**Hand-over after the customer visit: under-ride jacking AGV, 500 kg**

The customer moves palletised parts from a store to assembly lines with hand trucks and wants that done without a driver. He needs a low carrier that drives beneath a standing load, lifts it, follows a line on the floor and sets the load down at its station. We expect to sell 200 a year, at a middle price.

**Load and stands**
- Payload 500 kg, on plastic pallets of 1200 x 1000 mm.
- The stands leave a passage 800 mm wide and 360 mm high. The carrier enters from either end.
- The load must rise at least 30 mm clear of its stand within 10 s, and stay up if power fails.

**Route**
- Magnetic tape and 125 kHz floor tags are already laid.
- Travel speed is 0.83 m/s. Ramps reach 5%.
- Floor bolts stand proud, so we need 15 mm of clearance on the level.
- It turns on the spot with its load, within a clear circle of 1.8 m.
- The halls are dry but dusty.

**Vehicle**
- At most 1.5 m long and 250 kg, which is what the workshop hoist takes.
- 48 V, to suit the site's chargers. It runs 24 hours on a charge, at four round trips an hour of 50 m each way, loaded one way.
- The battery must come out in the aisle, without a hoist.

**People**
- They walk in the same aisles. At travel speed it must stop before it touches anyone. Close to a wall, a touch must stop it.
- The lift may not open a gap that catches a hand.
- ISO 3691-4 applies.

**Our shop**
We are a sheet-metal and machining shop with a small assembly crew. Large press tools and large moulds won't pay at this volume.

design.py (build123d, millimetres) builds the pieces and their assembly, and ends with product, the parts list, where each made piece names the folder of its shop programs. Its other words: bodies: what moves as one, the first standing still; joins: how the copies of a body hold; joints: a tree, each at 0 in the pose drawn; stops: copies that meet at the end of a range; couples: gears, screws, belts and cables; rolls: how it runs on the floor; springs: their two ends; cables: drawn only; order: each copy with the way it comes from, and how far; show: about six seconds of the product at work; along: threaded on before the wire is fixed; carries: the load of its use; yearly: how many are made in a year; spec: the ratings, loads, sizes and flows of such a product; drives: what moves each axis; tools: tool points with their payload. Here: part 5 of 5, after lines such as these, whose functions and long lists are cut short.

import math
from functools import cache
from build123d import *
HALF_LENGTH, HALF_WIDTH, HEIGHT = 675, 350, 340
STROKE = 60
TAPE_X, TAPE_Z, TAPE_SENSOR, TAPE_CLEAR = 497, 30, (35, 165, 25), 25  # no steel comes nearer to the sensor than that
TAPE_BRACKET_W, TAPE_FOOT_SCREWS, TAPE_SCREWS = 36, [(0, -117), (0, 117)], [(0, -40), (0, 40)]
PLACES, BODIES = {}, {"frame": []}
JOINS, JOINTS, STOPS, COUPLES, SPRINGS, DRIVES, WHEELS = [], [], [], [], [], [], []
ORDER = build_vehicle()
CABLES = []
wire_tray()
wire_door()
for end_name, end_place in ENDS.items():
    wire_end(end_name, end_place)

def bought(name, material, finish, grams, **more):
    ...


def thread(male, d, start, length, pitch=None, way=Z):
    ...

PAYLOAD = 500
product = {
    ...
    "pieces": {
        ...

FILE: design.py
        "Contactor": bought("DC contactor 48 V 100 A, 24 V coil, with a mirror contact", "PA6", "black plastic", 280),
        "Charge relay": bought("DC relay 60 V 30 A, closed by the charger's pilot, with a mirror contact", "PA6", "black plastic", 110),
        "Fuse holder": bought("fuse holder with 50 A 58 V fuse", "PA6", "black plastic", 60),
        "Terminal block": bought("power distribution block 60 V 80 A, with plugs and branch fuses", "PA6", "grey plastic", 160),
        "Safety relay": bought("configurable two-channel safety relay, 24 V 6 W, with two encoder inputs for safe speed and direction, eight field-select outputs and two force-guided 6 A brake contacts", "PA6", "yellow plastic", 420),
        "Sensor hub": bought("passive sensor junction box, 10 keyed ports, two trunks and an SMA feed-through, 24 V", "PA6", "dark grey plastic", 190),
        "Tape sensor": bought("magnetic tape sensor 165 mm, CAN, 24 V 1 W", "ABS", "black plastic", 250, threads=[thread(False, 4, (*spot, TAPE_SENSOR[2]), -10) for spot in TAPE_SCREWS]),
        "Tag reader": bought("RFID reader 125 kHz, RS-485, 24 V 1 W", "ABS", "dark grey plastic", 180),
        "Pallet": bought("plastic pallet 1200 x 1000 x 150", "HDPE", "#26309a plastic", 16000, prop=True),
        "Carton": bought("packed carton 680 x 405 x 465", "card", "#c8963c paint", 20000, prop=True),
    },
    "bodies": BODIES,
    "joins": JOINS,
    "joints": JOINTS,
    "stops": STOPS,
    "couples": COUPLES,
    "springs": SPRINGS,
    "rolls": {"along": [-1, 0, 0], "wheels": WHEELS},
    # The two lift motors run in step on absolute encoders, which keep their count through a stop. A fault of either driver, or 0.3 between the ends, stops both.
    "drives": DRIVES,
    "tools": [{"on": "Deck-1", "at": [0, 0, HEIGHT + STROKE], "payload_kg": PAYLOAD}],
    "carries": [{"on": ["Grip pad-1", "Grip pad-2"], "newtons": round(9.81 * PAYLOAD)}],
    # 48 V: battery, 50 A fuse, distribution block; through the contactor to the four servo drivers (2 x 1.5 mm2 each: 10 A, 30 A peak); unswitched to the converter.
    # The charging socket is dead until the charger's pilot closes the charge relay, whose mirror contact then holds the safety relay off.
    # The battery's plug, straight behind the left door, isolates the pack by hand.
    # 24 V, 6 A: converter, started by the key switch, with four fused outputs: controller board 1.2 A (fuse 2 A), computer and screen 0.45 A (1 A),
    # safety relay with the contactor's coil 0.6 A (1.6 A), and the four brakes 1.2 A (2.5 A); 3.45 A in all. The board makes 5 V and 3.3 V for itself, and feeds no brake.
    # Each motor has a power cable with two brake cores, and an encoder cable, to its own driver; each driver has CAN and its 24 V logic supply from the board.
    # At each end the scanner's stop field, the stop button and the bumper's two switches reach the safety relay on two channels each, in the yellow trunk, with the reset button.
    # The relay cuts both torque-off channels of each driver by a yellow cable of its own, and drops the contactor.
    # The brakes' only supply runs through the relay's two force-guided contacts, one in each pole, and a second yellow cable to each driver's isolated brake switch.
    # A driver can thus close its brake, but neither its firmware nor a shorted switch can hold it open.
    # The relay also drops when a driver's ready contact opens or the board's 24 V pulses stop, and it reads the contactor's and its own mirror contacts before a reset.
    # Both drive encoders reach the relay too, by green cables from their drivers. From their speed and direction it selects a field of the leading scanner,
    # by two pairs of cores in the yellow trunk. The trailing scanner doesn't count; on a turn on the spot both do, and at a standstill neither, so the lift works under a stand.
    # The key's "push" position keeps the torque off, closes the brake contacts and releases both drive brakes; the cell management holds back a reserve for it.
    # Scanner, tape sensor, two limit switches and two lamps at each end: 24 V and signal through that end's hub and grey trunk to the board.
    # By the same trunk the board reads the scanner's two signal outputs, the stop button's NO contact, and one output of a bumper switch, branched in the hub.
    # It slows the vehicle when the warning field, which lies ahead of the stop field, is broken; the other three only tell it why the vehicle stands.
    # Tag reader (RS-485) and speaker hang on the board; touch screen and both antennas, by way of the hubs, on the computer. All cables but the five single 48 V leads have two cores or more.
    "cables": CABLES,
    "order": ORDER,
    "show": [
        {"light": True, "seconds": 0.3},
        {"move": {"roll": 500}, "seconds": 1.5},
        {"move": {"lift": -STROKE}, "seconds": 1.5},
        {"move": {"lift": 0}, "seconds": 1.5},
        {"move": {"roll": 0}, "seconds": 1.5},
    ],
    "spec": {"size": [2 * HALF_LENGTH, 2 * HALF_WIDTH, HEIGHT + STROKE], "grams": 200000, "volts": 48, "run_hours": 24},
}
